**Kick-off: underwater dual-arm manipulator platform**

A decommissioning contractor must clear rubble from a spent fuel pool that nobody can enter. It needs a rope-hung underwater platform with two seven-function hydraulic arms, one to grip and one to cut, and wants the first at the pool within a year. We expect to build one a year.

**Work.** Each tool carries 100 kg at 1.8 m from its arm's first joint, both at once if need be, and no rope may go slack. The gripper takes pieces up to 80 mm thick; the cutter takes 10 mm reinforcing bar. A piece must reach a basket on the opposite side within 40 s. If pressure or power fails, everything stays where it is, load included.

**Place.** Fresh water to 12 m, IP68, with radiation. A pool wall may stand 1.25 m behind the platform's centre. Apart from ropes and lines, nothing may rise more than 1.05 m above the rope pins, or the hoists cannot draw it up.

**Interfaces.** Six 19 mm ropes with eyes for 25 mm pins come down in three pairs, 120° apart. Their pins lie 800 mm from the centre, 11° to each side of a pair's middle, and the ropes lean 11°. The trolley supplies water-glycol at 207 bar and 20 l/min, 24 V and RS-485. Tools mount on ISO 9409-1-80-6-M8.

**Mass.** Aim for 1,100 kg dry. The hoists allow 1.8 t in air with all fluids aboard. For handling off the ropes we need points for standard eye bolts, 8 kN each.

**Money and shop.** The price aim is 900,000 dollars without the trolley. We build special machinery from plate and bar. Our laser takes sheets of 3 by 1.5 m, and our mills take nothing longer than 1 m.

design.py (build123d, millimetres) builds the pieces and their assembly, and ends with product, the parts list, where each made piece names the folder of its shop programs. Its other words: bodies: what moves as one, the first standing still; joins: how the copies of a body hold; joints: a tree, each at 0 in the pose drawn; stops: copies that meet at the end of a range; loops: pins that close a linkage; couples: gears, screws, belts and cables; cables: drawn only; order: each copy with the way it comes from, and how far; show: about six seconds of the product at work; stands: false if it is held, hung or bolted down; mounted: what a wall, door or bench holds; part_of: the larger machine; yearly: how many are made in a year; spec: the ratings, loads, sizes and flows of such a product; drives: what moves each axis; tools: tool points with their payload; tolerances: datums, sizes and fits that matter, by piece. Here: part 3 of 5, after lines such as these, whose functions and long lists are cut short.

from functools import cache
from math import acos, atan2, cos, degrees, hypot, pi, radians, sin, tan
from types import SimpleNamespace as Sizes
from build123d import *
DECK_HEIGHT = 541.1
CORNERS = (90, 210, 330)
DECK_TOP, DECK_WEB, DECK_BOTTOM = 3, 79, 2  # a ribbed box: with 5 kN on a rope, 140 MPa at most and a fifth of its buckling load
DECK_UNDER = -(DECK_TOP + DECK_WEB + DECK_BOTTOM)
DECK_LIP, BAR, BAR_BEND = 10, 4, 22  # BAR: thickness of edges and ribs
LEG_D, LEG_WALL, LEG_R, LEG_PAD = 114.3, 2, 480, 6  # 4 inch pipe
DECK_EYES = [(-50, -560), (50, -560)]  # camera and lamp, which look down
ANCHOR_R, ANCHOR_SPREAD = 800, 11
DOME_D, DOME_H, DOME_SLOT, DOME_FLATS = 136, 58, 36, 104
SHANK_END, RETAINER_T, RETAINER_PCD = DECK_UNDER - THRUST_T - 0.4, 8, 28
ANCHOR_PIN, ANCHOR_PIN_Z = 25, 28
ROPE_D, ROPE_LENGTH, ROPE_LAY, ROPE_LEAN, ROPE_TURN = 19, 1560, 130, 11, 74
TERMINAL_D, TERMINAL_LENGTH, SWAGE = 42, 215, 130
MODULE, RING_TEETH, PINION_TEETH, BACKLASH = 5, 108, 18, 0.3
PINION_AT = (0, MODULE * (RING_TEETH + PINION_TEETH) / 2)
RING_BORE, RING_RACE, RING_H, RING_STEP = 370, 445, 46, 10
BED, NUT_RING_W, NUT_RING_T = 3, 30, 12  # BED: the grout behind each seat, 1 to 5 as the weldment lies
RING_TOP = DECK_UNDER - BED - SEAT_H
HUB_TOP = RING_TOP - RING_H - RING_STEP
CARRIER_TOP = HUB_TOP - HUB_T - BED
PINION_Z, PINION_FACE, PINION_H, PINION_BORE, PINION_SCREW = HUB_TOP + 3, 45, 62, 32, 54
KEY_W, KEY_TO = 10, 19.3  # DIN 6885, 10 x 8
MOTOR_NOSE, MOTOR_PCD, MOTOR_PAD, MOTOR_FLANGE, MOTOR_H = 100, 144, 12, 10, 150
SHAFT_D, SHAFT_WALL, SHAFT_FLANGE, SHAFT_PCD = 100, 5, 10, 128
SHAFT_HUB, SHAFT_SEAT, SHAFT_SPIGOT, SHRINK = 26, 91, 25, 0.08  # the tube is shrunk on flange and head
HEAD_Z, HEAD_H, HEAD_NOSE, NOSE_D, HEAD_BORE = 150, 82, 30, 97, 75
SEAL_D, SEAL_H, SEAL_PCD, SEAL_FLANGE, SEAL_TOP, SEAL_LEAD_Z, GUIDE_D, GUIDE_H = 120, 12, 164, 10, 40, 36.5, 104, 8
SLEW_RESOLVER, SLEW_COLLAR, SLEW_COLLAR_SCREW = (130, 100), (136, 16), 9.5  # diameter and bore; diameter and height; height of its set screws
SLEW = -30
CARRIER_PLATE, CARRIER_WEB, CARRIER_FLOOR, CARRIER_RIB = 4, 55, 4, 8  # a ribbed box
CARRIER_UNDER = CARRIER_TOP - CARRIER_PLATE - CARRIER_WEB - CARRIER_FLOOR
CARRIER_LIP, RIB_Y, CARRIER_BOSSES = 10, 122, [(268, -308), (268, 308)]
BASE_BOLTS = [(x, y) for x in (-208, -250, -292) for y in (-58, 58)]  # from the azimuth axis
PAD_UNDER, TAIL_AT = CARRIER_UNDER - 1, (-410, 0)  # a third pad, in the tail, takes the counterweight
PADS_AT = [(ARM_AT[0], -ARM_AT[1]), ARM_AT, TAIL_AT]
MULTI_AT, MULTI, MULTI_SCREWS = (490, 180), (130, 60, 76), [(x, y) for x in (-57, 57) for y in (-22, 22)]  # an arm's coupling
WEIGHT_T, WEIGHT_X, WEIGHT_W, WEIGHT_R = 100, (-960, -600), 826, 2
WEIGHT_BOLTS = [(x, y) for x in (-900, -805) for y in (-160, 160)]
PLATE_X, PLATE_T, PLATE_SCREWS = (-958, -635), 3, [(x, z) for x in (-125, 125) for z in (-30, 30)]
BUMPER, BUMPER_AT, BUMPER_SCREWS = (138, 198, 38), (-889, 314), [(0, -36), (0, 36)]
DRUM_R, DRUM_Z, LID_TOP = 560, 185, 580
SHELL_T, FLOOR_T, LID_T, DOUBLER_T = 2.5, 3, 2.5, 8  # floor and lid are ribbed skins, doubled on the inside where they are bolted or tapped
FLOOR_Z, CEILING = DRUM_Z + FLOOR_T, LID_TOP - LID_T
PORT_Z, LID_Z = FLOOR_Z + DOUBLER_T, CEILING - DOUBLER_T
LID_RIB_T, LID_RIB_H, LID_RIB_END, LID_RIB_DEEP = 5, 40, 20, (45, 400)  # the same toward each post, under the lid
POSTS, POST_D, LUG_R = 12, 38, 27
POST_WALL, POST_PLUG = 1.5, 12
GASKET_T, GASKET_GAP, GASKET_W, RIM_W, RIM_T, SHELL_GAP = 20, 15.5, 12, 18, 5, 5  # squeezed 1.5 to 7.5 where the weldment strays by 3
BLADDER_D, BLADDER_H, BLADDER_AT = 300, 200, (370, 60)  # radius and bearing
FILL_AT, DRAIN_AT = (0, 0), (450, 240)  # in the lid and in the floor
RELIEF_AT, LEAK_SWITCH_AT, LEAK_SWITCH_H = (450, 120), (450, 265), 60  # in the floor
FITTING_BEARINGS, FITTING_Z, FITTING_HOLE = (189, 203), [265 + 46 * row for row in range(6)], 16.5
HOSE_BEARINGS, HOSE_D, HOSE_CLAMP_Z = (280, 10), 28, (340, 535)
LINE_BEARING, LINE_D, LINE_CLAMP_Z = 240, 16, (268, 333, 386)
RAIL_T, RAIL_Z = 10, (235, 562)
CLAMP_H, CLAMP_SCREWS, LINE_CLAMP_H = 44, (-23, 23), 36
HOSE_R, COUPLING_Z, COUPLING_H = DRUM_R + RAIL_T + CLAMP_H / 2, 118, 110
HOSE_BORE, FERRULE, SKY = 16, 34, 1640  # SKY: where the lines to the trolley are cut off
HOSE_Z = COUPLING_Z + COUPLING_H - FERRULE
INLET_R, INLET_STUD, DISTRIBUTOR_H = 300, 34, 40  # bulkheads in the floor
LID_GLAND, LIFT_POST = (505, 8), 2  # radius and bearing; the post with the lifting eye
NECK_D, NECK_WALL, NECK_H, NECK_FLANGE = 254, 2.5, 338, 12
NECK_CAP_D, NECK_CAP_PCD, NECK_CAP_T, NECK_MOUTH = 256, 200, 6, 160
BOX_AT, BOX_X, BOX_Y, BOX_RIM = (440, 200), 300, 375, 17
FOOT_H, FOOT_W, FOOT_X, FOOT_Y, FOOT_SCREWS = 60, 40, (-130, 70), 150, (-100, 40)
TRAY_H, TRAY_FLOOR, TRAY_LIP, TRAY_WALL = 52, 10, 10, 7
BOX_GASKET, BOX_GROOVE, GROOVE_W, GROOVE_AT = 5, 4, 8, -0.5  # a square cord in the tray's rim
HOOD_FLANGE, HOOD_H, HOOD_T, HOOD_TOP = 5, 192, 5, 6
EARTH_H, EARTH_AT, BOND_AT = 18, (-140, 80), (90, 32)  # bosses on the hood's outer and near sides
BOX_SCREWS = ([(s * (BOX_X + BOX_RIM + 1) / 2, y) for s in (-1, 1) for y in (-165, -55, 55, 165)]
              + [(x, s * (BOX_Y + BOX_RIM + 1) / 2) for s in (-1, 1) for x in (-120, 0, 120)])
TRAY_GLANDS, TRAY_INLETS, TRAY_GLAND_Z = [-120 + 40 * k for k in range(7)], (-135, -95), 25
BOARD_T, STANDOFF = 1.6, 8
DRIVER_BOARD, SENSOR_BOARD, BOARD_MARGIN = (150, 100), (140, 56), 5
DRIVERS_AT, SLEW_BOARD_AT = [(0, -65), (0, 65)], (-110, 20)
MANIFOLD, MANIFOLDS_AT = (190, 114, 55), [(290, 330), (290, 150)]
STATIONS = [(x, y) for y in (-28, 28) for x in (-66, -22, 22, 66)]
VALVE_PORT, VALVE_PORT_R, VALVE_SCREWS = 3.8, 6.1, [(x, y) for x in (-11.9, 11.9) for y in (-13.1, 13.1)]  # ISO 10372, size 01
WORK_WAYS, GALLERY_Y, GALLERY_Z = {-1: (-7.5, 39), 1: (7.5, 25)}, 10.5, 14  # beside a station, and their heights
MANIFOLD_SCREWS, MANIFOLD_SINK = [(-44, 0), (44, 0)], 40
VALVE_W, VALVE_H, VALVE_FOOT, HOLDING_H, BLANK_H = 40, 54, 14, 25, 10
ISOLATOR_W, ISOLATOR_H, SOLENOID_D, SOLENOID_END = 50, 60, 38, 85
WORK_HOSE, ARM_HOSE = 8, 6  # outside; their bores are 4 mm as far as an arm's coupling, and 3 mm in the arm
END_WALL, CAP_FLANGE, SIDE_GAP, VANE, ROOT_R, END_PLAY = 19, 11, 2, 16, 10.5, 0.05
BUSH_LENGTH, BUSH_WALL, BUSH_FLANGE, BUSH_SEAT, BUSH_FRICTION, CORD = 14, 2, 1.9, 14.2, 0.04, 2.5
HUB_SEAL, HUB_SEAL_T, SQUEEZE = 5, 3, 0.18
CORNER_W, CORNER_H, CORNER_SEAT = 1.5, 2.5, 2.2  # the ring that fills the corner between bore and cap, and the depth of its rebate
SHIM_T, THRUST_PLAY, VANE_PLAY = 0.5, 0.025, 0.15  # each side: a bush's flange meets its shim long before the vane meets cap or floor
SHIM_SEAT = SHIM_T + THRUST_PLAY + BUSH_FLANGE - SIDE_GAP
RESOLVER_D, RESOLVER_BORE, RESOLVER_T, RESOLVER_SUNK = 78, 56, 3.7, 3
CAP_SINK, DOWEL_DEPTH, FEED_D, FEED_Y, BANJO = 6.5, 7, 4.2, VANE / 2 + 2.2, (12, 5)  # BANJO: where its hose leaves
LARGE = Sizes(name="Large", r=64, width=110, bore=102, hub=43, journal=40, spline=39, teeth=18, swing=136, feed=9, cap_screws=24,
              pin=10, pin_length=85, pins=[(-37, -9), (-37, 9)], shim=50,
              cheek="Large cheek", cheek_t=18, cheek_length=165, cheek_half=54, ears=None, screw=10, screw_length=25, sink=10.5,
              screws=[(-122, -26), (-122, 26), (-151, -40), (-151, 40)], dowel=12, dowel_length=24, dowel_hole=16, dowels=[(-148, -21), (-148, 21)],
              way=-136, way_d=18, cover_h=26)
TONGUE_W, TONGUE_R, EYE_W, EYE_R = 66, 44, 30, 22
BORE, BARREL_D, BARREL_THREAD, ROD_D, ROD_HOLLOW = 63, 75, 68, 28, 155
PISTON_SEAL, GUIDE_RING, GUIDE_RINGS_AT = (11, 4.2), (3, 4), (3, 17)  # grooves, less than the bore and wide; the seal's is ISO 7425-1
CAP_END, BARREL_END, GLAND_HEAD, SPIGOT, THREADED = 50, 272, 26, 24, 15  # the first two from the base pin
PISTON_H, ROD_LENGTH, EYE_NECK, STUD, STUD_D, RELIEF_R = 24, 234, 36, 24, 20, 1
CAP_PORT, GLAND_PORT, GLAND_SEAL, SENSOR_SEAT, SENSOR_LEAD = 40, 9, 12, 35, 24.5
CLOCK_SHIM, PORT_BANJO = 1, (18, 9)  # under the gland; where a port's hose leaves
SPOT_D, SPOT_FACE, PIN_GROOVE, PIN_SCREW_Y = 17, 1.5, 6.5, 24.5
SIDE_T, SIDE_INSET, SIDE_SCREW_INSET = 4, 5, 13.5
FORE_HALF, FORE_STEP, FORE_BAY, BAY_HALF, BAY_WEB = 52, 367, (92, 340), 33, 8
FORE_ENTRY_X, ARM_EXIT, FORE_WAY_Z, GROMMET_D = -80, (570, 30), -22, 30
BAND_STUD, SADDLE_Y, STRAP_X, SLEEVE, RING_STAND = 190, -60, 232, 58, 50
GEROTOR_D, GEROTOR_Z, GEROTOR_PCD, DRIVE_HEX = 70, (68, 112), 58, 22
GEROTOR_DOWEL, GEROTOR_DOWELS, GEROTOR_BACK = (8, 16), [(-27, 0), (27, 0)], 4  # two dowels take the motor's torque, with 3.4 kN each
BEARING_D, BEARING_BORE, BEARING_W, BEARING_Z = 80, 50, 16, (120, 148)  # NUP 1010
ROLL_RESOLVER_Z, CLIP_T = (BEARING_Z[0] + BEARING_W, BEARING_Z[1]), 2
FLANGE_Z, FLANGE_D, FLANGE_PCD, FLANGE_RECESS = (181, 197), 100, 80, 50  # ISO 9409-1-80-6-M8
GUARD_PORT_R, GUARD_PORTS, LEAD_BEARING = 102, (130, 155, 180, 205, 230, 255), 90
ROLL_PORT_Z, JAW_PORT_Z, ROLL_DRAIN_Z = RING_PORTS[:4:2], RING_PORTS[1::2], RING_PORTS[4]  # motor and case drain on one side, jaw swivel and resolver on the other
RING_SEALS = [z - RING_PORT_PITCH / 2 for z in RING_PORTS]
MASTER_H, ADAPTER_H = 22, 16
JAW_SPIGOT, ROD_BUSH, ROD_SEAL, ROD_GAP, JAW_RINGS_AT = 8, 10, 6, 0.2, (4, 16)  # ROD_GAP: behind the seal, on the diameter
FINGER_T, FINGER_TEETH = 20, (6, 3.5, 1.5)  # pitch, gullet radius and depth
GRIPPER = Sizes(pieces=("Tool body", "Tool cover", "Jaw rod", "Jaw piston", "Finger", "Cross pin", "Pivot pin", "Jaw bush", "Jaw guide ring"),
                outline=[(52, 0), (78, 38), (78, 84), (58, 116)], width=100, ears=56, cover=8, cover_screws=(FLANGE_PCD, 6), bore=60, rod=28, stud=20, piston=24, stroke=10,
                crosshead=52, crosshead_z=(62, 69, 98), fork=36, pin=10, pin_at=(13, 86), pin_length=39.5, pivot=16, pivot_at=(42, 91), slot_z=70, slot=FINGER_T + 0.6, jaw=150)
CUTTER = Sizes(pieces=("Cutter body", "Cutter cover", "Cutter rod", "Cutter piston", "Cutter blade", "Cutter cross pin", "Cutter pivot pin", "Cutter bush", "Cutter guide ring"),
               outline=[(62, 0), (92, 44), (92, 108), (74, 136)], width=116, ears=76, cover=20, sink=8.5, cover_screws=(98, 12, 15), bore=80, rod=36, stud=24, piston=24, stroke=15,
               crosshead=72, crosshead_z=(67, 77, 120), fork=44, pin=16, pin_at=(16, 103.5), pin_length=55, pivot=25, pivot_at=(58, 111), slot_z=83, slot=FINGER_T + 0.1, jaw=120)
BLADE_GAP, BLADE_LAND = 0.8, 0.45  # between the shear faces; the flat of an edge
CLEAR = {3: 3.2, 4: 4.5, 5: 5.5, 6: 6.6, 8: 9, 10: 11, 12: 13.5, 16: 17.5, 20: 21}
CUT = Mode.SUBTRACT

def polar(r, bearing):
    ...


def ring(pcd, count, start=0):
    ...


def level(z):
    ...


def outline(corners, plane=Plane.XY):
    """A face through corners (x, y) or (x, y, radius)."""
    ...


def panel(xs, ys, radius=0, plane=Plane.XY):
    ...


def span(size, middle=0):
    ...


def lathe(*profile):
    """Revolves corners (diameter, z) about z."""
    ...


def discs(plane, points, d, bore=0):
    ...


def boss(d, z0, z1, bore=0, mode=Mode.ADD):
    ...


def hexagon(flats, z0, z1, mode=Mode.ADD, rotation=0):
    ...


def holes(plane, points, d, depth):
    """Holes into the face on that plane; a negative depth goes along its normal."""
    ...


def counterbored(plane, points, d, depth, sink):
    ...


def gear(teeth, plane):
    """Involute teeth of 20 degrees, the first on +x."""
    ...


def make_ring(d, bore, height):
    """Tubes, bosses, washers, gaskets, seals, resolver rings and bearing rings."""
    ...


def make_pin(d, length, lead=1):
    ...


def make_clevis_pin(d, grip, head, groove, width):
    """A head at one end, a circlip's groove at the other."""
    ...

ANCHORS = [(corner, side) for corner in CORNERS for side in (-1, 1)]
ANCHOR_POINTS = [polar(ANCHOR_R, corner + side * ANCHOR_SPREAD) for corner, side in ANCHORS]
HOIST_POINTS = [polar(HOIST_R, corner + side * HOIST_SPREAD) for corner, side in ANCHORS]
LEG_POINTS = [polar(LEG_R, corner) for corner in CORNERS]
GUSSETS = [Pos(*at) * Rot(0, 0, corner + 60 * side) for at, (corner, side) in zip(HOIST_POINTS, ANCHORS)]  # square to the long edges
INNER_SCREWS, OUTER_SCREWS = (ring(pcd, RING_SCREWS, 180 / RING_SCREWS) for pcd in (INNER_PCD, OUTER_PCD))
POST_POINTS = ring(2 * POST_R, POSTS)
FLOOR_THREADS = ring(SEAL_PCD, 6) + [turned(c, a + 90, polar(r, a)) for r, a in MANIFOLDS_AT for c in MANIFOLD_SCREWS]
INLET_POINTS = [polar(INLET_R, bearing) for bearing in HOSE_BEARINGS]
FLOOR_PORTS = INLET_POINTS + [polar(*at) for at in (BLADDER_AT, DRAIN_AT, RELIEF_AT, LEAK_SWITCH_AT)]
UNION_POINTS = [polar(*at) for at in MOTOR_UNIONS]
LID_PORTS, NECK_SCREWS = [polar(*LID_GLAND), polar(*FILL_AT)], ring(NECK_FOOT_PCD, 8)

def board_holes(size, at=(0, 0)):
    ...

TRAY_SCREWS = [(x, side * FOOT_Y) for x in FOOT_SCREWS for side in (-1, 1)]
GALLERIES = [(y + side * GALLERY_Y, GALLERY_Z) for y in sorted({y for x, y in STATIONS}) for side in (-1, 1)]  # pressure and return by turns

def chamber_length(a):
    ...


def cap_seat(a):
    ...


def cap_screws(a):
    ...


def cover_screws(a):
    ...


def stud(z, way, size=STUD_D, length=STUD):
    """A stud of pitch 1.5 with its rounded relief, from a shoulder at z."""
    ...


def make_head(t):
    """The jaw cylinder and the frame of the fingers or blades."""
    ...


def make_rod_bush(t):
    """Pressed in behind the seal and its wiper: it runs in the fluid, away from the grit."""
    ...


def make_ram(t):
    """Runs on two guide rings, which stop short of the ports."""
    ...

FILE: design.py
def make_crosshead(t):
    """The piston is tightened on its shoulder beyond the working pull, so that the neck sees little of each stroke."""
    shoulder, (back, floor, front) = JAW_SPIGOT + t.piston, t.crosshead_z
    with BuildPart() as p:
        lathe((0, JAW_SPIGOT + 1), *stud(shoulder, -1, t.stud, t.piston - 1)[::-1],
              (t.rod - 1.26, shoulder), (t.rod - 0.06, shoulder + 2), (t.rod - 0.06, back), (t.crosshead, back), (t.crosshead, front - 1), (t.crosshead - 2, front), (0, front))
        for ys in ((-t.crosshead, -t.fork / 2), span(FINGER_T + 0.6), (t.fork / 2, t.crosshead)):
            extrude(panel(span(2 * t.crosshead), ys, plane=level(floor)), front, mode=CUT)
        holes(Plane.XZ.offset(t.fork / 2), [(s * t.pin_at[0], t.pin_at[1]) for s in (-1, 1)], t.pin, t.fork)
    return p.part


def make_tool_body():
    return make_head(GRIPPER)


def make_cutter_body():
    return make_head(CUTTER)


def make_jaw_bush():
    return make_rod_bush(GRIPPER)


def make_cutter_bush():
    return make_rod_bush(CUTTER)


def make_jaw_piston():
    return make_ram(GRIPPER)


def make_cutter_piston():
    return make_ram(CUTTER)


def make_jaw_rod():
    return make_crosshead(GRIPPER)


def make_cutter_rod():
    return make_crosshead(CUTTER)


def jaw_lever(t, corners):
    """A finger or blade about its pivot: x forward, y outward, with the slotted lever that the crosshead pulls."""
    reach = (t.pin_at[1] - t.pivot_at[1], t.pin_at[0] - t.pivot_at[0])
    extrude(outline(corners), FINGER_T / 2, both=True)
    boss(t.pivot, -FINGER_T, FINGER_T, mode=CUT)
    with BuildSketch() as slot:
        with Locations(reach):
            SlotCenterToCenter(1.6, t.pin + 0.12, rotation=degrees(atan2(reach[1], reach[0])))
    extrude(slot.sketch, FINGER_T, both=True, mode=CUT)


def make_finger():
    """The toothed ramps of two fingers lie parallel on a block of 80 mm; thin bars are held between the toothed roots, and those over 26 mm in the pocket."""
    middle, tip, (pitch, radius, depth) = -GRIPPER.pivot_at[0], GRIPPER.jaw, FINGER_TEETH
    root, ramp = (Vector(40, middle + 2), Vector(84, middle + 2)), (Vector(96, middle + 14.7), Vector(tip, middle + 0.5))
    with BuildPart() as p:
        jaw_lever(GRIPPER, [(-16, 17, 15), (-15, -40, 10), (6, -40, 10), (12, -20, 6), (26, -20, 6), *[(v.X, v.Y, 4) for v in (*root, ramp[0])], (ramp[1].X, ramp[1].Y),
                            (tip, middle + 24, 6), (86, middle + 34, 40), (40, -6, 30), (14, 17, 16)])
        for (start, end), count in ((root, 6), (ramp, 8)):
            way = (start - end).normalized()
            gullets = [end + way * (4 + pitch * k) + Vector(-way.Y, way.X) * (radius - depth) for k in range(count)]
            holes(level(FINGER_T / 2), gullets, 2 * radius, FINGER_T)
    return p.part


BLADE_EDGE, BLADE_BACK, BEVEL = [(8, 3 - CUTTER.pivot_at[0]), (CUTTER.jaw, -19 - CUTTER.pivot_at[0])], -34, 60


def make_cutter_blade():
    """The edges begin behind the body's nose, which stops the bar, and open by only 18 degrees, so that it cannot slide out.
    They press a bar at the nose with 44 kN; D10 reinforcing bar takes 25 kN. The body's slot guides both blades so closely that their edges cannot meet."""
    with BuildPart() as p:
        jaw_lever(CUTTER, [(-24, 24, 23), (-24, -57, 15), *BLADE_EDGE, (CUTTER.jaw, -52, 12), (76, -6, 90), (20, 24, 24)])
        extrude(panel((BLADE_EDGE[0][0], 2 * CUTTER.jaw), (-CUTTER.jaw, BLADE_BACK), 11, level(BLADE_GAP / 2)), -FINGER_T, mode=CUT)
        start, end = (Vector(*c, BLADE_GAP / 2 + BLADE_LAND) for c in BLADE_EDGE)
        across = Plane(start, x_dir=Vector(0, 0, 1).cross(end - start), z_dir=end - start)
        extrude(outline([(0, 0), polar(14, BEVEL), (-2, 12), (-2, 0)], across), 1.1 * (end - start).length, mode=CUT)
    return p.part


def make_cross_pin():
    """The bore round the crosshead keeps it in."""
    return make_pin(GRIPPER.pin - 0.04, GRIPPER.pin_length)


def make_cutter_cross_pin():
    return make_pin(CUTTER.pin - 0.04, CUTTER.pin_length)


def make_pivot_pin():
    return make_clevis_pin(GRIPPER.pivot, GRIPPER.width, 24, 15.2, 1.1)  # DIN 471, 16 x 1


def make_cutter_pivot_pin():
    return make_clevis_pin(CUTTER.pivot, CUTTER.width, 32, 23.9, 1.3)  # DIN 471, 25 x 1.2


# ---------------------------------------------------------------- bought parts
@cache
def make_cap_screw(d, length):
    """ISO 4762."""
    head = {3: 5.5, 4: 7, 5: 8.5, 6: 10, 8: 13, 10: 16, 12: 18, 16: 24}[d]
    with BuildPart() as p:
        lathe((0, -length), (d, -length), (d, 0), (head, 0), (head, d), (0, d))
        hexagon({3: 2.5, 4: 3, 5: 4, 6: 5, 8: 6, 10: 8, 12: 10, 16: 14}[d], 0.45 * d, d, CUT)
    return p.part


@cache
def make_hex_bolt(d, length):
    """ISO 4017."""
    flats, height = {8: (13, 5.3), 10: (16, 6.4), 12: (18, 7.5), 16: (24, 10)}[d]
    with BuildPart() as p:
        boss(d, -length, 0)
        hexagon(flats, 0, height)
    return p.part


def make_cover_screw():
    """ISO 10642 M4x12."""
    with BuildPart() as p:
        lathe((0, -12), (4, -12), (4, -2.48), (8.96, 0), (0, 0))
        hexagon(2.5, -1.8, 0, CUT)
    return p.part


def make_set_screw(d):
    with BuildPart() as p:
        boss(d, -12, 0)
        hexagon(d / 2, -4.7, 0, CUT)
    return p.part


def make_nut(d, flats, height):
    """ISO 4032, or ISO 4035 if thin."""
    with BuildPart() as p:
        hexagon(flats, 0, height)
        boss(d, 0, height, mode=CUT)
    return p.part


def make_standoff():
    with BuildPart() as p:
        hexagon(5.5, 0, STANDOFF)
        boss(3, -3.5, 0)
        boss(3, 2, STANDOFF, mode=CUT)
    return p.part


@cache
def make_o_ring(bore, cord=CORD):
    with BuildPart() as p:
        Torus((bore + cord) / 2, cord / 2)
    return p.part


@cache
def make_flanged_bush(d):
    with BuildPart() as p:
        boss(d + 2 * BUSH_WALL, -BUSH_LENGTH, 0, d)
        boss(d + 12, 0, BUSH_FLANGE, d)
    return p.part


def make_piston_seal(bore):
    return make_ring(bore, bore - PISTON_SEAL[0], PISTON_SEAL[1])


def make_circlip(groove, outside, thickness, gap=None):
    with BuildPart() as p:
        boss(outside, 0, thickness, groove)
        extrude(panel((0, outside), span(gap or groove / 6)), thickness, mode=CUT)
    return p.part


def make_guide_ring(bore):
    return make_circlip(bore - GUIDE_RING[0], bore, GUIDE_RING[1], 2)


def make_banjo(thread, length, d, flats, tail):
    """tail: how far out and how high its hose leaves."""
    with BuildPart() as p:
        lathe((0, -length), (thread, -length), (thread, 0), (d, 0), (d, 2 * tail[1]), (0, 2 * tail[1]))
        hexagon(flats, 2 * tail[1], 2 * tail[1] + 0.6 * thread)
        extrude(discs(Plane.YZ, [(0, tail[1])], ARM_HOSE + 1), -tail[0])
    return p.part


def make_rope():
    """Six strands, right-hand lay."""
    with BuildPart() as p:
        with BuildSketch(mode=Mode.PRIVATE) as strands:
            Circle(ROPE_D * 0.3)
            with PolarLocations(ROPE_D * 0.3, 6):
                Circle(ROPE_D * 0.2)
        lay = Solid.extrude_linear_with_rotation(strands.face(), (0, 0, 0), (0, 0, ROPE_LAY), 360)
        ends = lay.faces().filter_by(GeomType.PLANE).sort_by(Axis.Z)
        lays = ROPE_LENGTH // ROPE_LAY
        skin = [Pos(0, 0, k * ROPE_LAY) * f for k in range(lays) for f in lay.faces() if f not in ends]
        add(Solid(Shell([ends[0], *skin, Pos(0, 0, ROPE_LENGTH - ROPE_LAY) * ends[1]])), clean=False)
    return p.part


def make_rope_terminal():
    with BuildPart() as p:
        lathe((0, 12), (30, 12), (33, 34), (TERMINAL_D, 48), (TERMINAL_D, TERMINAL_LENGTH - 5), (TERMINAL_D - 10, TERMINAL_LENGTH),
              (ROPE_D, TERMINAL_LENGTH), (ROPE_D, TERMINAL_LENGTH - SWAGE), (0, TERMINAL_LENGTH - SWAGE))
        extrude(discs(Plane.XZ, [(0, 0)], 45), DOME_SLOT / 2 - 0.5, both=True)
        extrude(discs(Plane.XZ, [(0, 0)], ANCHOR_PIN + 0.1), DOME_SLOT, both=True, mode=CUT)
    return p.part


def make_slewing_inner_ring():
    with BuildPart() as p:
        boss(RING_RACE - 0.2, -RING_H, 0, RING_BORE)
        counterbored(level(-RING_H), INNER_SCREWS, 12, -RING_H, -13)
    return p.part


def make_slewing_gear_ring():
    with BuildPart() as p:
        extrude(gear(RING_TEETH, Plane.XY), RING_H)
        boss(RING_RACE, 0, RING_H, mode=CUT)
        holes(Plane.XY, OUTER_SCREWS, 12, -28)
    return p.part


MOTOR_END = PINION_Z + PINION_H + 3 - MOTOR_PAD


def make_slew_motor():
    with BuildPart() as p:
        lathe((40.1, MOTOR_END), (MOTOR_NOSE - 2, MOTOR_END), (MOTOR_NOSE - 0.04, MOTOR_END + 1), (MOTOR_NOSE - 0.04, 0), (168, 0), (168, MOTOR_FLANGE), (120, MOTOR_FLANGE),
              (120, 85), (92, 92), (92, MOTOR_H, 6), (0, MOTOR_H), (0, MOTOR_END + 80), (40.1, MOTOR_END + 80))
        holes(Plane.XY, ring(MOTOR_PCD, 4, 45), CLEAR[10], -MOTOR_FLANGE)
    return p.part


def make_slew_motor_shaft():
    with BuildPart() as p:
        lathe((0, 1), (PINION_BORE - 2, 1), (PINION_BORE - 0.02, 2), (PINION_BORE - 0.02, PINION_H), (40, PINION_H), (40, PINION_H + 82.9), (0, PINION_H + 82.9))
        extrude(panel((0, KEY_TO - 0.3), span(KEY_W - 0.02), plane=level(4)), PINION_H - 5)
    return p.part


@cache
def make_fitting(thread, flats, height, length=8):
    """A straight fitting or gland: thread, hexagon and nut."""
    with BuildPart() as p:
        boss(thread, -length, 0)
        hexagon(flats, 0, min(height, 0.35 * flats))
        if height > 0.35 * flats:
            boss(0.8 * flats, 0, height)
            hexagon(0.9 * flats, 0.55 * height, 0.9 * height)
    return p.part


ELBOW_H, WALL_THREAD = 58, 16


def make_wall_fitting():
    """A bulkhead connector or hose coupling, with its mated plug."""
    with BuildPart() as p:
        lathe((0, -WALL_THREAD), (16, -WALL_THREAD), (16, 0), (20, 0), (20, 26), (30, 26), (30, 48, 4), (16, ELBOW_H), (0, ELBOW_H))
        hexagon(26, 0, 9)
    return p.part


def make_service_socket():
    with BuildPart() as p:
        lathe((0, -24), (20, -24), (20, 0), (104, 0), (104, 26, 3), (76, 26), (76, 12), (52, 12), (52, 24), (0, 24))
        holes(level(24), ring(30, 6) + [(0, 0)], 7, 10)
    return p.part


def make_valve_plate(height):
    """A holding valve or a blanking plate."""
    with BuildPart() as p:
        extrude(panel(span(VALVE_W), span(VALVE_W), 3), height)
        holes(Plane.XY, VALVE_SCREWS, CLEAR[4], -height)
    return p.part


def make_valve():
    with BuildPart() as p:
        add(make_valve_plate(VALVE_W))
        holes(level(VALVE_FOOT), VALVE_SCREWS, 8, -VALVE_W)
        boss(24, VALVE_W, VALVE_H)
    return p.part


def make_distributor():
    with BuildPart() as p:
        hexagon(36, 0, DISTRIBUTOR_H)
        boss(20, 0, 16, mode=CUT)
    return p.part


def make_isolation_valve():
    """Screws on the pressure bulkhead and carries the distributor; its vent lies opposite the solenoid."""
    with BuildPart() as p:
        extrude(panel(span(ISOLATOR_W), span(ISOLATOR_W), 3), ISOLATOR_H)
        extrude(discs(Plane.YZ, [(0, ISOLATOR_H / 2)], SOLENOID_D), SOLENOID_END)
        boss(20, ISOLATOR_H, ISOLATOR_H + 14)
        boss(20, 0, 16, mode=CUT)
    return p.part


def make_compensator():
    with BuildPart() as p:
        lathe((10, -22), (20, -22), (20, 0), (60, 0), (60, 6), (BLADDER_D, 6, 40), (BLADDER_D, BLADDER_H, 40), (0, BLADDER_H), (0, 6), (10, 6))
    return p.part


def make_multi_coupling():
    with BuildPart() as p:
        extrude(panel(span(MULTI[0]), span(MULTI[1]), 4), MULTI[2])
        counterbored(level(MULTI[2]), MULTI_SCREWS, 6, MULTI[2], MULTI[2] - 44)
    return p.part


def make_hose_clamp():
    with BuildPart() as p:
        extrude(panel(span(50), span(64), 4), CLAMP_H)
        holes(Plane.YZ.offset(25), [(0, CLAMP_H / 2)], HOSE_D, 50)
        counterbored(level(CLAMP_H), [(0, y) for y in CLAMP_SCREWS], 6, CLAMP_H, 3)
    return p.part


def make_line_clamp():
    with BuildPart() as p:
        extrude(panel((-23, 21), span(46), 8), LINE_CLAMP_H)
        fillet(p.edges().group_by(Axis.Z)[-1], 3)
        holes(Plane.XZ.offset(25), [(3, LINE_CLAMP_H / 2)], LINE_D + 2, 50)
        holes(Plane.XY, [(-14, 0)], CLEAR[6], -LINE_CLAMP_H)
    return p.part


def make_ring_clamp():
    """A pipe clamp on an M10 stud; the pipe lies along x."""
    with BuildPart() as p:
        boss(10, -12, 0)
        hexagon(24, 0, RING_STAND - SLEEVE / 2 - 1)
        extrude(panel(span(26), span(14), plane=level(RING_STAND + SLEEVE / 2 + 1)), 16)
        extrude(discs(Plane.YZ, [(0, RING_STAND)], SLEEVE + 12, SLEEVE), 15, both=True)
    return p.part


STRAP_EYE, STRAP_STUD = (30, -LARGE.width / 2 - 48), (0, LARGE.width / 2 + 8)


def make_forearm_strap():
    """A band round the forearm, drawn tight by a stud with two nuts, with an eye for the hose bundle."""
    with BuildPart() as p:
        with BuildSketch(Plane.YZ):
            RectangleRounded(2 * FORE_HALF + 6, LARGE.width + 6, 4)
            with Locations((STRAP_EYE[0], STRAP_EYE[1] + 30)):
                Rectangle(14, 36)
            with Locations(STRAP_EYE):
                Circle(26)
                Circle(22, mode=CUT)
            with Locations(STRAP_STUD):
                Rectangle(2 * FORE_HALF + 6, 12)
            Rectangle(2 * FORE_HALF, LARGE.width, mode=CUT)
        extrude(amount=10, both=True)
        extrude(discs(Plane.XZ, [STRAP_STUD], 6), FORE_HALF + 16, both=True)
        with BuildSketch(*[Plane.XZ.offset(y) for y in span(2 * FORE_HALF + 12)]), Locations(STRAP_STUD):
            RegularPolygon(5, 6, major_radius=False)
        extrude(amount=3, both=True)
    return p.part


def make_can(length, stud_length=0):
    """A camera or a lamp, looking along z."""
    with BuildPart() as p:
        lathe((0, 0), (SLEEVE - 10, 0), (SLEEVE, 5), (SLEEVE, length - 2), (SLEEVE - 4, length), (SLEEVE - 14, length), (SLEEVE - 18, length - 4), (0, length - 4))
        if stud_length:
            boss(12, -stud_length, 0)
    return p.part


def make_eye_bolt():
    """The eye of DIN 580 M12, on a long shank."""
    with BuildPart() as p:
        lathe((0, -28), (12, -28), (12, 0), (30, 0), (30, 5), (18, 11), (0, 11))
        with Locations(Location((0, 0, 28), (90, 0, 0))):
            Torus(21, 6)
    return p.part


def make_grommet():
    with BuildPart() as p:
        d, bore = GROMMET_D, GROMMET_D - 10
        lathe((bore, -2), (d + 6, -2), (d + 6, 0), (d, 0), (d, SIDE_T), (d + 1.6, SIDE_T), (d - 2, SIDE_T + 3), (bore, SIDE_T + 3))
    return p.part


def make_hose_coupling():
    with BuildPart() as p:
        lathe((0, 0), (36, 0), (36, 38), (32, 40), (32, COUPLING_H - 40), (36, COUPLING_H - 38), (36, COUPLING_H), (0, COUPLING_H))
        hexagon(36, 44, COUPLING_H - 44)
        boss(HOSE_BORE, 0, COUPLING_H, mode=CUT)
        boss(HOSE_D, COUPLING_H - FERRULE, COUPLING_H, mode=CUT)
    return p.part


def make_stroke_sensor():
    with BuildPart() as p:
        lathe((0, -8), (8, -8), (8, 0), (15, 0), (15, 30), (5, 30), (5, 215), (0, 215))
    return p.part


def make_gerotor_stator():
    """Closed at the back, with two slots there for dowels, and four ring ports between five O-rings."""
    (back, front), (dowel, length) = GEROTOR_Z, GEROTOR_DOWEL
    with BuildPart() as p:
        boss(GEROTOR_D - 0.06, 0, front - back)
        boss(40.1, GEROTOR_BACK, front - back, mode=CUT)
        for heights, width, root in ((RING_SEALS, 2.6, GEROTOR_D - 3.2), (ROLL_PORT_Z + JAW_PORT_Z, 3.4, GEROTOR_D - 3)):
            for z in heights:
                boss(GEROTOR_D, *span(width, z - back), root, CUT)
        holes(Plane.XY, ring(GEROTOR_PCD, 4, 45), 6, -16)
        with BuildSketch(), Locations(*GEROTOR_DOWELS):
            SlotCenterToCenter(0.6, dowel + 0.02)
        extrude(amount=length / 2 + 1, mode=CUT)
    return p.part


def make_gerotor_rotor():
    with BuildPart() as p:
        boss(40, GEROTOR_BACK + 0.1, GEROTOR_Z[1] - GEROTOR_Z[0])
        hexagon(DRIVE_HEX, 10, GEROTOR_Z[1] - GEROTOR_Z[0], CUT)
    return p.part


def make_roll_resolver_stator():
    """Its lead leaves in a notch."""
    with BuildPart() as p:
        boss(BEARING_D - 0.04, *ROLL_RESOLVER_Z, 66)
        holes(level(ROLL_RESOLVER_Z[1]), [polar(BEARING_D / 2, LEAD_BEARING)], 8, BEARING_W)
    return p.part


def make_changer_master():
    with BuildPart() as p:
        lathe((0, -5), (FLANGE_RECESS - 0.04, -5), (FLANGE_RECESS - 0.04, 0), (112, 0), (112, MASTER_H - 2), (108, MASTER_H), (44, MASTER_H),
              (44, MASTER_H + 11), (40, MASTER_H + 13), (0, MASTER_H + 13))
        extrude(discs(Plane.XY, [(FLANGE_PCD / 2, 0)], 7.96), -7)
        counterbored(level(MASTER_H), ring(FLANGE_PCD, 6, 30), 8, MASTER_H, 10)
    return p.part


def make_changer_plate():
    with BuildPart() as p:
        lathe((44, 0), (108, 0), (112, 2), (112, ADAPTER_H), (44, ADAPTER_H))
        counterbored(Plane.XY, ring(FLANGE_PCD, 6), 8, -ADAPTER_H, -11)
    return p.part


# ---------------------------------------------------------------- putting it together
PLACES, BODIES, JOINS, ORDER = {}, {"platform": []}, [], []
JOINTS, LOOPS, DRIVES, STOPS, TOOLS = [], [], [], [], []
UP, DOWN, FLIP = (0, 0, 1), (0, 0, -1), Rot(180, 0, 0)
DECK = Pos(0, 0, DECK_HEIGHT)
CARRIER = DECK * Rot(0, 0, SLEW)
BOX = DECK * Rot(0, 0, BOX_AT[1]) * Pos(BOX_AT[0], 0, LID_TOP + FOOT_H)
DRIVERS, SLEW_BOARD = [BOX * Pos(*at, TRAY_FLOOR) for at in DRIVERS_AT], BOX * Pos(*SLEW_BOARD_AT, TRAY_FLOOR) * Rot(0, 0, -90)
MANIFOLDS = [DECK * Pos(*polar(r, a), FLOOR_Z) * Rot(0, 0, a + 90) for r, a in MANIFOLDS_AT]


def point(frame, xyz=(0, 0, 0)):
    return [round(v, 3) for v in (frame * Pos(*xyz)).position]


def direction(frame, xyz=UP):
    return [round(v, 6) for v in ((frame * Pos(*xyz)).position - frame.position).normalized()]


def up(z):
    return Pos(0, 0, z)


def spin(angle):
    return Rot(0, 0, angle)


def outward(r, bearing, z):
    """A frame on an upright wall: z out of it, x up."""
    return spin(bearing) * Location(Plane((r, 0, z), x_dir=UP, z_dir=(1, 0, 0)))


class Bench:
    """Places copies, and keeps the order in which they go on."""

    def __init__(self, name, body):
        self.name, self.body, self.steps = name, body, []

    def copy(self, piece, place, body=None, **joins):
        PLACES.setdefault(piece, []).append(place)
        name = f"{piece}-{len(PLACES[piece])}"
        BODIES.setdefault(body or self.body, []).append(name)
        for kind, others in joins.items():
            JOINS.extend([name, other, kind] for other in ([others] if isinstance(others, str) else others))
        return name

    def step(self, names, place, way, travel):
        self.steps.append({"put": names, "from": direction(place, way), "travel": travel} if self.steps else {"put": names})

    def put(self, piece, place, way=UP, travel=150, body=None, **joins):
        name = self.copy(piece, place, body, **joins)
        self.step([name], place, way, travel)
        return name

    def pattern(self, piece, frame, points, z=0, under=False, travel=60, body=None, **joins):
        """Copies that go in side by side along z, or from underneath."""
        places = [frame * Pos(x, y, z) * (FLIP if under else Location()) for x, y in points]
        names = [self.copy(piece, place, body, **joins) for place in places]
        self.step(names, places[0], UP, travel)
        return names

    def pour(self, piece, place, **joins):
        self.steps.append({"put": [self.copy(piece, place, **joins)], "in_place": "poured"})
        return self.steps[-1]["put"][0]

    def take(self, other, frame, way=UP, travel=200):
        ORDER.append({"group": other.name, "steps": other.steps})
        self.step(["@" + other.name], frame, way, travel)


def joint(name, kind, on, moves, frame, limits=None):
    JOINTS.append({"name": name, "type": kind, "on": on, "moves": moves, "at": point(frame), "axis": direction(frame), **({"range": list(limits)} if limits else {})})


def weld_deck():
    b, web = Bench("deck", "platform"), up(-DECK_TOP - DECK_WEB)
    halves = lambda z, t: (DECK * up(z), DECK * up(z + t) * Rot(0, 180, 0))
    left, right = halves(-DECK_TOP, DECK_TOP)
    tops = [b.put("Deck top", left)]
    tops.append(b.put("Deck top", right, weld=tops[0]))
    tube = b.put("Centre tube", DECK * web, travel=300, weld=tops)
    webs = ([tube], [tube])
    for (corner, side), (x, y) in zip(ANCHORS, ANCHOR_POINTS):
        sleeve = b.put("Anchor sleeve", DECK * Pos(x, y, DECK_UNDER), DOWN, weld=tops[x > 0])
        webs[x > 0].extend([sleeve, b.put("Deck rib", DECK * web * spin(corner + side * ANCHOR_SPREAD), DOWN, weld=[tops[x > 0], tube, sleeve])])
    beside = ((0, 1), (0,), (1,))
    edges = [b.put("Deck edge", DECK * web * spin(corner - CORNERS[0]), DOWN, weld=[tops[k] for k in ks]) for corner, ks in zip(CORNERS, beside)]
    spokes = []
    for corner, ks, ends in zip(CORNERS, ((0,), (0, 1), (1,)), zip(edges, edges[1:] + edges[:1])):
        spokes.append(b.put("Deck spoke", DECK * web * spin(corner + 60), DOWN, weld=[*(tops[k] for k in ks), tube, *ends]))
        for k in ks:
            webs[k].append(spokes[-1])
    left, right = halves(DECK_UNDER, DECK_BOTTOM)
    b.put("Nut ring", DECK * web, DOWN, weld=[f"Deck rib-{k + 1}" for k in range(len(ANCHORS))] + spokes)
    for k, ((x, y), under) in enumerate(zip(HOIST_POINTS, GUSSETS)):
        eye = b.put("Hoist boss", DECK * Pos(x, y), weld=tops[x > 0])
        webs[x > 0].append(b.put("Hoist gusset", DECK * web * under, DOWN, weld=[tops[x > 0], eye, edges[k // 2]]))
    bottoms = []
    for k, (place, bars) in enumerate(((left, edges[:2]), (right, edges[::2]))):
        half = Bench(f"deck bottom {k + 1}", "platform")
        bottoms.append(half.put("Deck bottom", place, weld=bottoms + bars + webs[k]))
        half.put("Deck boss", DECK * Pos(*DECK_EYES[k], DECK_UNDER + DECK_BOTTOM), weld=bottoms[k])
        b.take(half, DECK, DOWN)
    b.put("Motor pad", DECK * Pos(*PINION_AT), weld=tops)
    for at, ks in zip(LEG_POINTS, beside):
        foot = DECK * Pos(*at)
        b.put("Leg pad", foot * up(DRUM_Z - LEG_PAD), weld=b.put("Leg", foot, weld=[tops[k] for k in ks]))
    return b


def weld_carrier():
    b, web = Bench("carrier frame", "carrier"), CARRIER * up(CARRIER_TOP - CARRIER_PLATE - CARRIER_WEB)
    top = b.put("Carrier top", web * up(CARRIER_WEB))
    pads = [b.put("Arm pad", CARRIER * Pos(*at, PAD_UNDER), DOWN, weld=top) for at in PADS_AT]
    clamp = b.put("Clamp ring", web * up(CARRIER_WEB - DOUBLER_T), DOWN, weld=top)
    ribs = [b.put("Carrier rib", web * Pos(0, side * RIB_Y), DOWN, weld=[top, clamp]) for side in (-1, 1)]
    edges = [b.put("Carrier edge", web, DOWN, weld=top)]
    edges.append(b.put("Carrier edge", web * up(CARRIER_WEB) * FLIP, weld=[top, edges[0]]))
    under = Bench("carrier bottom", "carrier")
    bottom = under.put("Carrier bottom", CARRIER * up(CARRIER_UNDER), weld=edges + ribs + pads)
    under.pattern("Nut bar", web, [(MULTI_AT[0], side * MULTI_AT[1] + y) for x, y in MULTI_SCREWS[:2] for side in (-1, 1)], weld=bottom)
    b.take(under, CARRIER, DOWN)
    b.pattern("Deck boss", CARRIER, CARRIER_BOSSES, CARRIER_UNDER, under=True, weld=bottom)
    b.put("Carrier hub", CARRIER * up(HUB_TOP), glue=b.pour("Hub grout", CARRIER * up(CARRIER_TOP), glue=top))
    shaft = Bench("slew shaft", "carrier")
    flange = shaft.put("Slew flange", CARRIER * up(HUB_TOP))
    shaft.put("Slew head", CARRIER * up(HEAD_Z), press=shaft.put("Slew tube", CARRIER * up(HUB_TOP + SHAFT_HUB), press=flange))
    b.take(shaft, CARRIER)
    b.pattern("Screw M8x20", CARRIER, ring(SHAFT_PCD, 6), HUB_TOP + SHAFT_FLANGE)
    return b


def weld_drum():
    b, inside = Bench("drum", "platform"), DECK * up(FLOOR_Z)
    floor = b.put("Drum floor", DECK * up(DRUM_Z))
    b.pattern("Blind cap", DECK, FLOOR_THREADS, DRUM_Z, under=True, weld=floor)
    for k in range(POSTS):
        b.put("Floor rib", DECK * up(DRUM_Z) * spin(360 * (k + 0.5) / POSTS), DOWN, weld=floor)
    b.put("Seal pad", inside, weld=floor)
    b.pattern("Port pad", inside, FLOOR_PORTS, weld=floor)
    shells = [b.put("Rear shell", inside, weld=floor)]
    shells.append(b.put("Front shell", inside * spin(180), travel=400, weld=[floor, shells[0]]))
    for corner in CORNERS:
        b.put("Leg doubler", inside * spin(corner), travel=400, weld=[floor, shells[corner > 180]])
    for k, at in enumerate(POST_POINTS):
        post = b.put("Drum post", inside * Pos(*at), (*at, 0), weld=[floor, shells[k >= POSTS / 2]])
        b.put("Post plug", DECK * Pos(*at, LID_Z - POST_PLUG), travel=30, weld=post)
    for bearing in HOSE_BEARINGS:
        b.put("Hose rail", DECK * outward(DRUM_R, bearing, 0), weld=shells[bearing > 180])
    b.put("Line rail", DECK * outward(DRUM_R + POST_D, LINE_BEARING, 0), weld=f"Drum post-{LINE_BEARING * POSTS // 360 + 1}")
    b.put("Drum rim", DECK * up(LID_Z - GASKET_GAP - RIM_T), weld=shells)
    return b


def weld_lid():
    b, inside = Bench("lid", "platform"), DECK * up(CEILING)
    skin = b.put("Drum lid", inside)
    edge = b.put("Lid ring", DECK * up(LID_Z), DOWN, weld=skin)
    b.pattern("Blind cap", inside, NECK_SCREWS, under=True, weld=skin)
    b.pattern("Port pad", inside, LID_PORTS, under=True, weld=skin)
    ribs = [b.put("Lid rib", inside * spin(360 * k / POSTS), DOWN, weld=[skin, edge]) for k in range(POSTS)]
    b.put("Lid crown", inside * up(-LID_RIB_H - BAR), DOWN, weld=ribs)
    b.pattern("Box foot", BOX, [(0, -FOOT_Y), (0, FOOT_Y)], -FOOT_H / 2, weld=skin)
    return b


def fit_manifold(number, frame, stations, far_ends):
    b, (length, width, height) = Bench(f"manifold {number}", "platform"), MANIFOLD
    b.put("Manifold", frame)
    b.pattern("Holding valve", frame, stations, height)
    b.pattern("Servo valve", frame, [at for at in stations if at not in LIFT_STATIONS], height + HOLDING_H)
    b.pattern("Lift servo valve", frame, LIFT_STATIONS, height + HOLDING_H)
    b.pattern("Screw M4x45", frame, [(x + u, y + v) for x, y in stations for u, v in VALVE_SCREWS], height + HOLDING_H + VALVE_FOOT, travel=80)
    for x, y in STATIONS:
        if (x, y) not in stations:
            b.put("Blanking plate", frame * Pos(x, y, height))
            b.pattern("Screw M4x16", frame * Pos(x, y), VALVE_SCREWS, height + BLANK_H)
        for beside, z in WORK_WAYS.values():
            b.put("Line fitting" if (x, y) in stations else "Line plug", frame * Pos(x + beside, 0) * outward(width / 2, 90 if y > 0 else -90, z), travel=30)
    for piece, bearing, galleries in (("Port fitting", 0, GALLERIES), ("Port plug", 180, [g for g in GALLERIES if g not in far_ends]), ("Port fitting", 180, far_ends)):
        b.pattern(piece, frame * outward(length / 2, bearing, 0), [(z, y) for y, z in galleries])
    return b

def hang_counterweight(main):
    b, top = Bench("counterweight", "carrier"), CARRIER * up(PAD_UNDER)
    b.put("Counterweight", top)
    b.put("Upper weight", top)
    b.pattern("Bolt M16x120", top, WEIGHT_BOLTS, WEIGHT_T, travel=130)
    b.put("Lower weight", top * up(-2 * WEIGHT_T), DOWN)
    b.pattern("Bolt M16x120", top, WEIGHT_BOLTS, -2 * WEIGHT_T, under=True, travel=130)
    for side in (-1, 1):
        corner, face = top * Pos(BUMPER_AT[0], side * BUMPER_AT[1]), top * Pos(sum(PLATE_X) / 2, side * WEIGHT_W / 2, -WEIGHT_T / 2) * Rot(-90 * side, 0, 0)
        b.put("Bumper", corner)
        b.pattern("Bolt M16x120", corner, BUMPER_SCREWS, -WEIGHT_T, under=True, travel=130)
        b.put("Rubbing plate", face)
        b.pattern("Screw M5x16", face, PLATE_SCREWS, PLATE_T)
    main.take(b, top, DOWN)
    main.pattern("Bolt M16x120", top * Pos(*TAIL_AT), BASE_BOLTS, -WEIGHT_T, under=True, travel=130, body="carrier")


VALVES = (STATIONS, STATIONS[:-1])  # seven for each arm, and one for the slew
LIFT_STATIONS = STATIONS[1:3]  # shoulder and elbow
DRAINS = (GALLERIES[::-2], GALLERIES[-1:])  # far ends of return galleries: a roll motor's case drain on each manifold, and the isolation valve's vent on the first
MOTOR_GALLERIES = ([], [GALLERIES[2], GALLERIES[1]])  # far ends on the second manifold: pressure for the slew's brake, return for its motor's case drain
ISOLATOR = DECK * Pos(*INLET_POINTS[0], PORT_Z + 10) * spin(HOSE_BEARINGS[0])
WALL_SOCKETS = [(bearing, z) for bearing in FITTING_BEARINGS for z in FITTING_Z[::-1]]  # eight for two coils each, slew resolver, bus, two for the slew motor


def fit_board(b, piece, size, frame):
    b.pattern("Standoff", frame, board_holes(size))
    b.put(piece, frame * up(STANDOFF))
    b.pattern("Screw M3x6", frame, board_holes(size), STANDOFF + BOARD_T)


def build_platform():
    b = Bench("platform", "platform")
    b.take(weld_deck(), DECK)
    for k, ((corner, side), at) in enumerate(zip(ANCHORS, ANCHOR_POINTS), 1):
        frame = DECK * Pos(*at) * spin(corner + side * ROPE_TURN)
        b.put("Anchor bush", frame * up(DECK_UNDER), DOWN, press=f"Anchor sleeve-{k}")
        b.put("Anchor dome", frame)
        b.put("Anchor retainer", frame * up(SHANK_END) * FLIP)
        b.pattern("Screw M10x25", frame, ring(RETAINER_PCD, 3), SHANK_END - RETAINER_T, under=True)
    for piece, at in zip(("Deck camera", "Deck lamp"), DECK_EYES):
        b.pattern(piece, DECK, [at], DECK_UNDER, under=True)

    # slew drive
    b.put("Bearing seat", DECK * up(RING_TOP), DOWN, glue=b.pour("Seat grout", DECK * up(DECK_UNDER - BED), glue=["Deck bottom-1", "Deck bottom-2"]))
    rings = [b.copy("Slewing inner ring", DECK * up(RING_TOP)), b.copy("Slewing gear ring", CARRIER * up(HUB_TOP), "carrier")]
    b.step(rings, DECK, DOWN, 100)
    b.pattern("Screw M12x80", DECK, INNER_SCREWS, RING_TOP - RING_H + 13, under=True, travel=100)
    motor = DECK * Pos(*PINION_AT, MOTOR_PAD)
    pinion = DECK * Pos(*PINION_AT, PINION_Z)
    b.step([b.copy("Slew motor", motor), b.copy("Slew motor shaft", pinion, "pinion")], DECK, UP, 400)
    b.pattern("Screw M10x20", motor, ring(MOTOR_PCD, 4, 45), MOTOR_FLANGE)
    b.put("Slew pinion", pinion, DOWN, body="pinion")
    b.put("Set screw", pinion * outward(PINION_BORE / 2 + 12, 180, PINION_SCREW), travel=20, body="pinion")
    b.take(weld_carrier(), DECK, DOWN, 500)
    b.pattern("Screw M12x50", CARRIER, OUTER_SCREWS, CARRIER_TOP - CARRIER_PLATE - DOUBLER_T, under=True, travel=100, body="carrier")
    for side in (-1, 1):
        under = CARRIER * Pos(MULTI_AT[0], side * MULTI_AT[1], CARRIER_UNDER) * FLIP
        b.put("Multi coupling", under, body="carrier")
        b.pattern("Screw M6x55", under, MULTI_SCREWS, 44, travel=100, body="carrier")
    joint("slew", "hinge", "platform", "carrier", DECK * up(RING_TOP - RING_H / 2), (-180, 180))
    joint("slew pinion", "hinge", "platform", "pinion", pinion * up(PINION_H + 40))
    DRIVES.append({"joint": "slew", "by": ["Slew motor-1", "Slew motor shaft-1"], "rated": 1500, "peak": 2100, "speed": 6, "brake": True})

    # drum and what is in it
    inside = DECK * up(PORT_Z)
    drum = weld_drum()
    drum.pattern("Floor union", DECK, UNION_POINTS, DRUM_Z, under=True, travel=90)
    drum.pattern("Locknut M16x1.5", DECK, UNION_POINTS, FLOOR_Z)
    b.take(drum, DECK)
    b.pattern("Bonded seal 16", inside, LEG_POINTS)
    b.pattern("Bolt M16x30", inside, LEG_POINTS, 1.5)
    b.pattern("Bulkhead fitting", DECK, INLET_POINTS, DRUM_Z, under=True, travel=90)
    b.pattern("Locknut M20x1.5", inside, INLET_POINTS)
    b.put("Isolation valve", ISOLATOR)
    b.put("Distributor", ISOLATOR * up(ISOLATOR_H))
    b.put("Distributor", inside * Pos(*INLET_POINTS[1], 10))
    b.put("Leak switch", inside * Pos(*polar(*LEAK_SWITCH_AT)))
    b.pattern("Drum relief valve", DECK, [polar(*RELIEF_AT)], DRUM_Z, under=True, travel=30)
    b.put("Compensator", inside * Pos(*polar(*BLADDER_AT)), travel=400)
    b.pattern("Locknut M20x1.5", DECK, [polar(*BLADDER_AT)], DRUM_Z, under=True, travel=30)
    b.pattern("Drum plug", DECK, [polar(*DRAIN_AT)], DRUM_Z, under=True, travel=30)
    for k, (bearing, z) in enumerate(WALL_SOCKETS):
        b.put("Wall connector" if k < len(WALL_SOCKETS) - 2 else "Wall coupling", DECK * outward(DRUM_R, bearing, z), travel=60)
        b.put("Locknut M16x1.5", DECK * outward(DRUM_R - SHELL_T - 0.13, bearing, z) * FLIP, travel=30)
    seal = Bench("slew seal", "platform")
    housing = seal.put("Seal housing", inside)
    seal.put("Slew resolver stator", inside * up(SEAL_TOP - RESOLVER_SUNK), glue=housing)
    seal.put("Slew guide ring", inside * up(2 * SEAL_H + 1), DOWN, press=housing)
    for k in range(2):
        seal.put("Slew lip seal", inside * up((2 - k) * SEAL_H + 1) * FLIP, press=housing)
    seal.put("O-ring 133x3", inside * up(1.15), DOWN)
    b.take(seal, DECK, travel=400)
    b.pattern("Screw M8x30", inside, ring(SEAL_PCD, 6), SEAL_FLANGE)
    collar, gauged = Bench("resolver collar", "carrier"), CARRIER * up(PORT_Z + SEAL_TOP + SIDE_GAP)  # an air gap of 0.6, as in the arms
    collar.put("Slew resolver rotor", gauged * up(RESOLVER_SUNK) * FLIP, glue=collar.put("Resolver collar", gauged))
    b.take(collar, DECK)
    for bearing in (0, 90):
        b.put("Pin screw", gauged * outward((NOSE_D - 0.05) / 2 + 12, bearing, SLEW_COLLAR_SCREW), travel=30, body="carrier")
    b.put("Feed-through", CARRIER * up(HEAD_Z + HEAD_H + HEAD_NOSE), body="carrier")
    for k, frame in enumerate(MANIFOLDS):
        b.take(fit_manifold(k + 1, frame, VALVES[k], DRAINS[k] + MOTOR_GALLERIES[k]), DECK, travel=400)
        b.pattern("Screw M8x25", frame, MANIFOLD_SCREWS, MANIFOLD[2] - MANIFOLD_SINK, travel=170)
    b.put("Lid gasket", DECK * up(LID_Z - GASKET_GAP), glue="Drum rim-1")
    lid = weld_lid()
    lid.put("Lid penetrator", DECK * Pos(*polar(*LID_GLAND), LID_TOP))
    lid.put("Locknut M20x1.5", DECK * Pos(*polar(*LID_GLAND), LID_Z) * FLIP)
    lid.put("Drum plug", DECK * Pos(*polar(*FILL_AT), LID_TOP))
    b.take(lid, DECK)
    b.pattern("Washer M12", DECK, POST_POINTS, LID_TOP, travel=20)
    b.pattern("Bolt M12x30", DECK, [at for k, at in enumerate(POST_POINTS) if k != LIFT_POST], LID_TOP + 2.5)
    b.put("Lifting eye", DECK * Pos(*POST_POINTS[LIFT_POST], LID_TOP + 2.5))
    for bearing in HOSE_BEARINGS:
        rail = DECK * outward(DRUM_R + RAIL_T, bearing, 0)
        clamps = b.pattern("Hose clamp", rail, [(z, 0) for z in HOSE_CLAMP_Z])
        b.pattern("Screw M6x50", rail, [(z, y) for z in HOSE_CLAMP_Z for y in CLAMP_SCREWS], CLAMP_H - 3)
        hose = b.put("Supply hose", DECK * spin(bearing) * Pos(HOSE_R, 0, HOSE_Z), travel=800, clamp=clamps)
        coupling = b.copy("Hose coupling", DECK * spin(bearing) * Pos(HOSE_R, 0, COUPLING_Z), crimp=hose)
        b.steps.append({"put": [coupling], "path": [[0, 0, -FERRULE - 10], [*polar(100, bearing), 0]]})
    rail = DECK * outward(DRUM_R + POST_D + RAIL_T, LINE_BEARING, 0)
    b.pattern("Line clamp", rail, [(z, 0) for z in LINE_CLAMP_Z])
    b.pattern("Screw M6x45", rail, [(z - 14, 0) for z in LINE_CLAMP_Z], LINE_CLAMP_H)

    # neck
    neck, top = Bench("neck", "platform"), DECK * up(LID_TOP + NECK_H)
    foot = neck.put("Neck foot", DECK * up(LID_TOP))
    neck.put("Neck flange", top * up(-NECK_FLANGE), weld=neck.put("Neck tube", DECK * up(LID_TOP + NECK_FLANGE), weld=foot))
    b.take(neck, DECK)
    for at in NECK_SCREWS:
        b.steps.append({"put": [b.copy("Bolt M8x25", DECK * Pos(*at, LID_TOP + NECK_FLANGE))], "path": [[0, 0, 90], [*at, 0]]})
    b.put("Neck cap", top)
    b.pattern("Bolt M10x16", top, ring(NECK_CAP_PCD, 12), NECK_CAP_T)
    b.put("Service socket", top * up(-10))

    # box
    b.put("Box tray", BOX, travel=100)
    b.pattern("Bonded seal 6", BOX, TRAY_SCREWS, TRAY_FLOOR)
    b.pattern("Screw M6x25", BOX, TRAY_SCREWS, TRAY_FLOOR + 1)
    for x, y in TRAY_SCREWS:  # through the open ends of the feet
        nut = b.copy("Nut M6", BOX * Pos(x, y, -4) * FLIP)
        b.steps.append({"put": [nut], "path": [[0, 0, -15], [*polar(50 if x > 0 else -50, BOX_AT[1]), 0]]})
    b.pattern("Box gland", BOX * outward(BOX_X / 2, 0, TRAY_GLAND_Z), [(0, -y) for y in TRAY_GLANDS])
    b.pattern("Box gland", BOX * outward(BOX_X / 2, 180, TRAY_GLAND_Z), [(0, y) for y in TRAY_INLETS])
    for frame in DRIVERS:
        fit_board(b, "Valve driver board", DRIVER_BOARD, frame)
    fit_board(b, "Sensor board", SENSOR_BOARD, SLEW_BOARD)
    b.put("Box gasket", BOX * up(TRAY_H - BOX_GROOVE), glue="Box tray-1")
    hood, rim = Bench("hood", "platform"), BOX * up(TRAY_H + HOOD_FLANGE)
    flange = hood.put("Hood flange", rim * up(-HOOD_FLANGE))
    walls = [hood.put("Hood wall", rim, weld=flange)]
    walls.append(hood.put("Hood wall", rim * spin(180), travel=250, weld=[flange, walls[0]]))
    hood.put("Hood top", rim * up(HOOD_H), weld=walls)
    for wall, seat in zip(walls, (Pos(0, EARTH_AT[0]) * outward(BOX_X / 2, 0, EARTH_AT[1]), Pos(BOND_AT[0], 0) * outward(BOX_Y / 2, 90, BOND_AT[1]))):
        hood.put("Earth boss", rim * seat, weld=wall)
        hood.put("Screw M8x16", rim * seat * up(EARTH_H), travel=30)
    b.take(hood, DECK)
    b.pattern("Screw M5x12", rim, BOX_SCREWS)
    hang_counterweight(b)
    return b


def fit_actuator(b, name, a, link, housing, clevis, holder):
    """Fills the chamber of a link; the rotor belongs to the body that holds the cheeks."""
    face, floor = a.width / 2, -chamber_length(a) / 2
    b.put(f"Bush {a.journal}", housing * FLIP * up(face), press=link)  # the bushes go in first, and guide the rotor through its seals
    b.pattern(f"Dowel {a.pin}x{a.pin_length}", housing, a.pins, floor - DOWEL_DEPTH + 0.5, travel=100, press=link)
    b.put(f"Hub seal {a.journal}", housing * up(floor - HUB_SEAL_T))
    b.put(f"Corner ring {a.bore}", housing * up(-floor - CORNER_SEAT))
    dam = Bench(f"{name} abutment", b.body)
    dam.put(f"{a.name} abutment", housing * up(floor + END_PLAY))
    dam.put(f"{a.name} abutment seal", housing * Rot(90, 0, 0), travel=60)
    dam.put(f"{a.name} hub strip", housing * outward(a.hub / 2, 180, 0), DOWN, 20)
    b.take(dam, housing)
    vane = Bench(f"{name} rotor", holder)
    rotor = vane.put(f"{a.name} vane rotor", clevis)
    vane.put(f"{a.name} vane energiser", clevis * Rot(90, 0, 0), (1, 0, 0), 40)
    vane.put(f"{a.name} vane seal", clevis, (1, 0, 0), 40)
    b.take(vane, housing)
    end = Bench(f"{name} cap", b.body)
    cap = end.put(f"{a.name} cap", housing * up(face))
    end.put(f"Bush {a.journal}", housing * up(face), press=cap)
    end.put(f"O-ring {cap_seat(a) - 4:g}x2.5", housing * up(face - 15.1), DOWN, 20)
    end.put(f"Hub seal {a.journal}", housing * FLIP * up(floor - HUB_SEAL_T), travel=20)
    end.put("Resolver rotor", housing * up(face - RESOLVER_SUNK), glue=cap)
    b.take(end, housing)
    b.pattern("Screw M6x16", housing, cap_screws(a), face - CAP_SINK)
    return [link, rotor]


def fit_cheek(b, name, a, rotor, side, holder, sensing=False):
    """A cheek and its thrust shim on the +z side of that frame. The shims are chosen to set the vane midway, with 0.05 of end play in all."""
    inner = a.width / 2 + SIDE_GAP
    shim = lambda way: b.put(f"Thrust shim {a.journal}", side * up(inner + SHIM_SEAT - SHIM_T), way, 40, holder)
    if sensing:
        shim(UP)
        plate = Bench(f"{name} cheek", holder)
        cheek = plate.put(a.cheek, side * up(inner), press=rotor)
        plate.put("Resolver stator", side * up(inner + RESOLVER_SUNK) * FLIP, glue=cheek)
        b.take(plate, side, travel=40)
        b.pattern("Banjo", side, [(0, -a.feed), (0, a.feed)], inner + a.cheek_t - 0.5, travel=20, body=holder)
    else:
        b.put(a.cheek, side * up(inner), travel=40, body=holder, press=rotor)
        shim(DOWN)
    b.pattern(f"Screw M{a.screw}x{a.screw_length}", side, a.screws, inner + a.cheek_t - a.sink, travel=40, body=holder)


def pin_cheeks(b, a, link, clevis, holder, covers):
    """With both cheeks tight, their dowel holes are reamed from outside and pinned; covers: the upper and the lower one."""
    inner = a.width / 2 + SIDE_GAP
    for side, cover in zip((clevis, clevis * FLIP), covers):
        b.pattern(f"Dowel {a.dowel}x{a.dowel_length}", side, a.dowels, inner + a.dowel_hole - a.dowel_length - 0.5, body=holder, press=link)  # all dowels are m6 in H7
        if cover:
            b.put(cover, side * up(inner + a.cheek_t), travel=40, body=holder)
            b.pattern("Screw M5x8", side, cover_screws(a), inner + a.cheek_t + 3, travel=40, body=holder)


def build_cylinder(arm, frame, length):
    rod, start = Bench(f"{arm} piston rod", f"{arm} rod"), length - EYE_NECK - ROD_LENGTH
    rod.put("Cylinder rod", frame * up(start))
    ram = Bench(f"{arm} piston", rod.body)
    piston = ram.put("Cylinder piston", frame * up(start - PISTON_H))
    ram.put(f"Piston seal {BORE}", frame * up(start - (PISTON_H + PISTON_SEAL[1]) / 2), DOWN, 30)
    for z, way in zip(GUIDE_RINGS_AT, (DOWN, UP)):
        ram.put("Piston guide ring", frame * up(start - PISTON_H + z), way, 40)
    ram.put("O-ring 18x2", frame * up(start + 1.5), travel=30)
    rod.take(ram, frame, DOWN)
    base, gland, b = (Bench(f"{arm} {name}", f"{arm} barrel") for name in ("cylinder cap", "gland", "cylinder"))
    cap = base.put("Cylinder cap", frame)
    base.put("Eye bush", frame * Rot(90, 0, 0) * up(-EYE_W / 2), press=cap)
    base.put(f"O-ring {BORE - 4}x2.5", frame * up(CAP_END + 20.2), travel=30)
    base.put("Stroke sensor", frame * up(SENSOR_SEAT))
    base.put("Port banjo", frame * outward(BARREL_D / 2 - SPOT_FACE, 0, CAP_PORT) * spin(180))
    shoulder = frame * up(BARREL_END + CLOCK_SHIM)
    head = gland.put("Cylinder gland", shoulder)
    gland.put("Clocking shim", frame * up(BARREL_END), DOWN, 40)
    gland.put(f"O-ring {BORE - 4}x2.5", frame * up(BARREL_END - 20.2), DOWN, 30)
    gland.put("Rod seal 28", shoulder * up(GLAND_SEAL), DOWN, press=head)
    gland.put("Port banjo", shoulder * outward(BARREL_D / 2 - SPOT_FACE, 0, GLAND_PORT))
    barrel = b.put("Cylinder barrel", frame * up(CAP_END))
    b.take(base, frame, DOWN, 250)
    b.take(rod, frame)
    b.take(gland, frame, travel=260)
    rod_eye = b.put("Rod eye", frame * up(length), body=rod.body)
    b.put("Eye bush", frame * up(length) * Rot(90, 0, 0) * up(-EYE_W / 2), body=rod.body, press=rod_eye)
    return b, [barrel, piston]
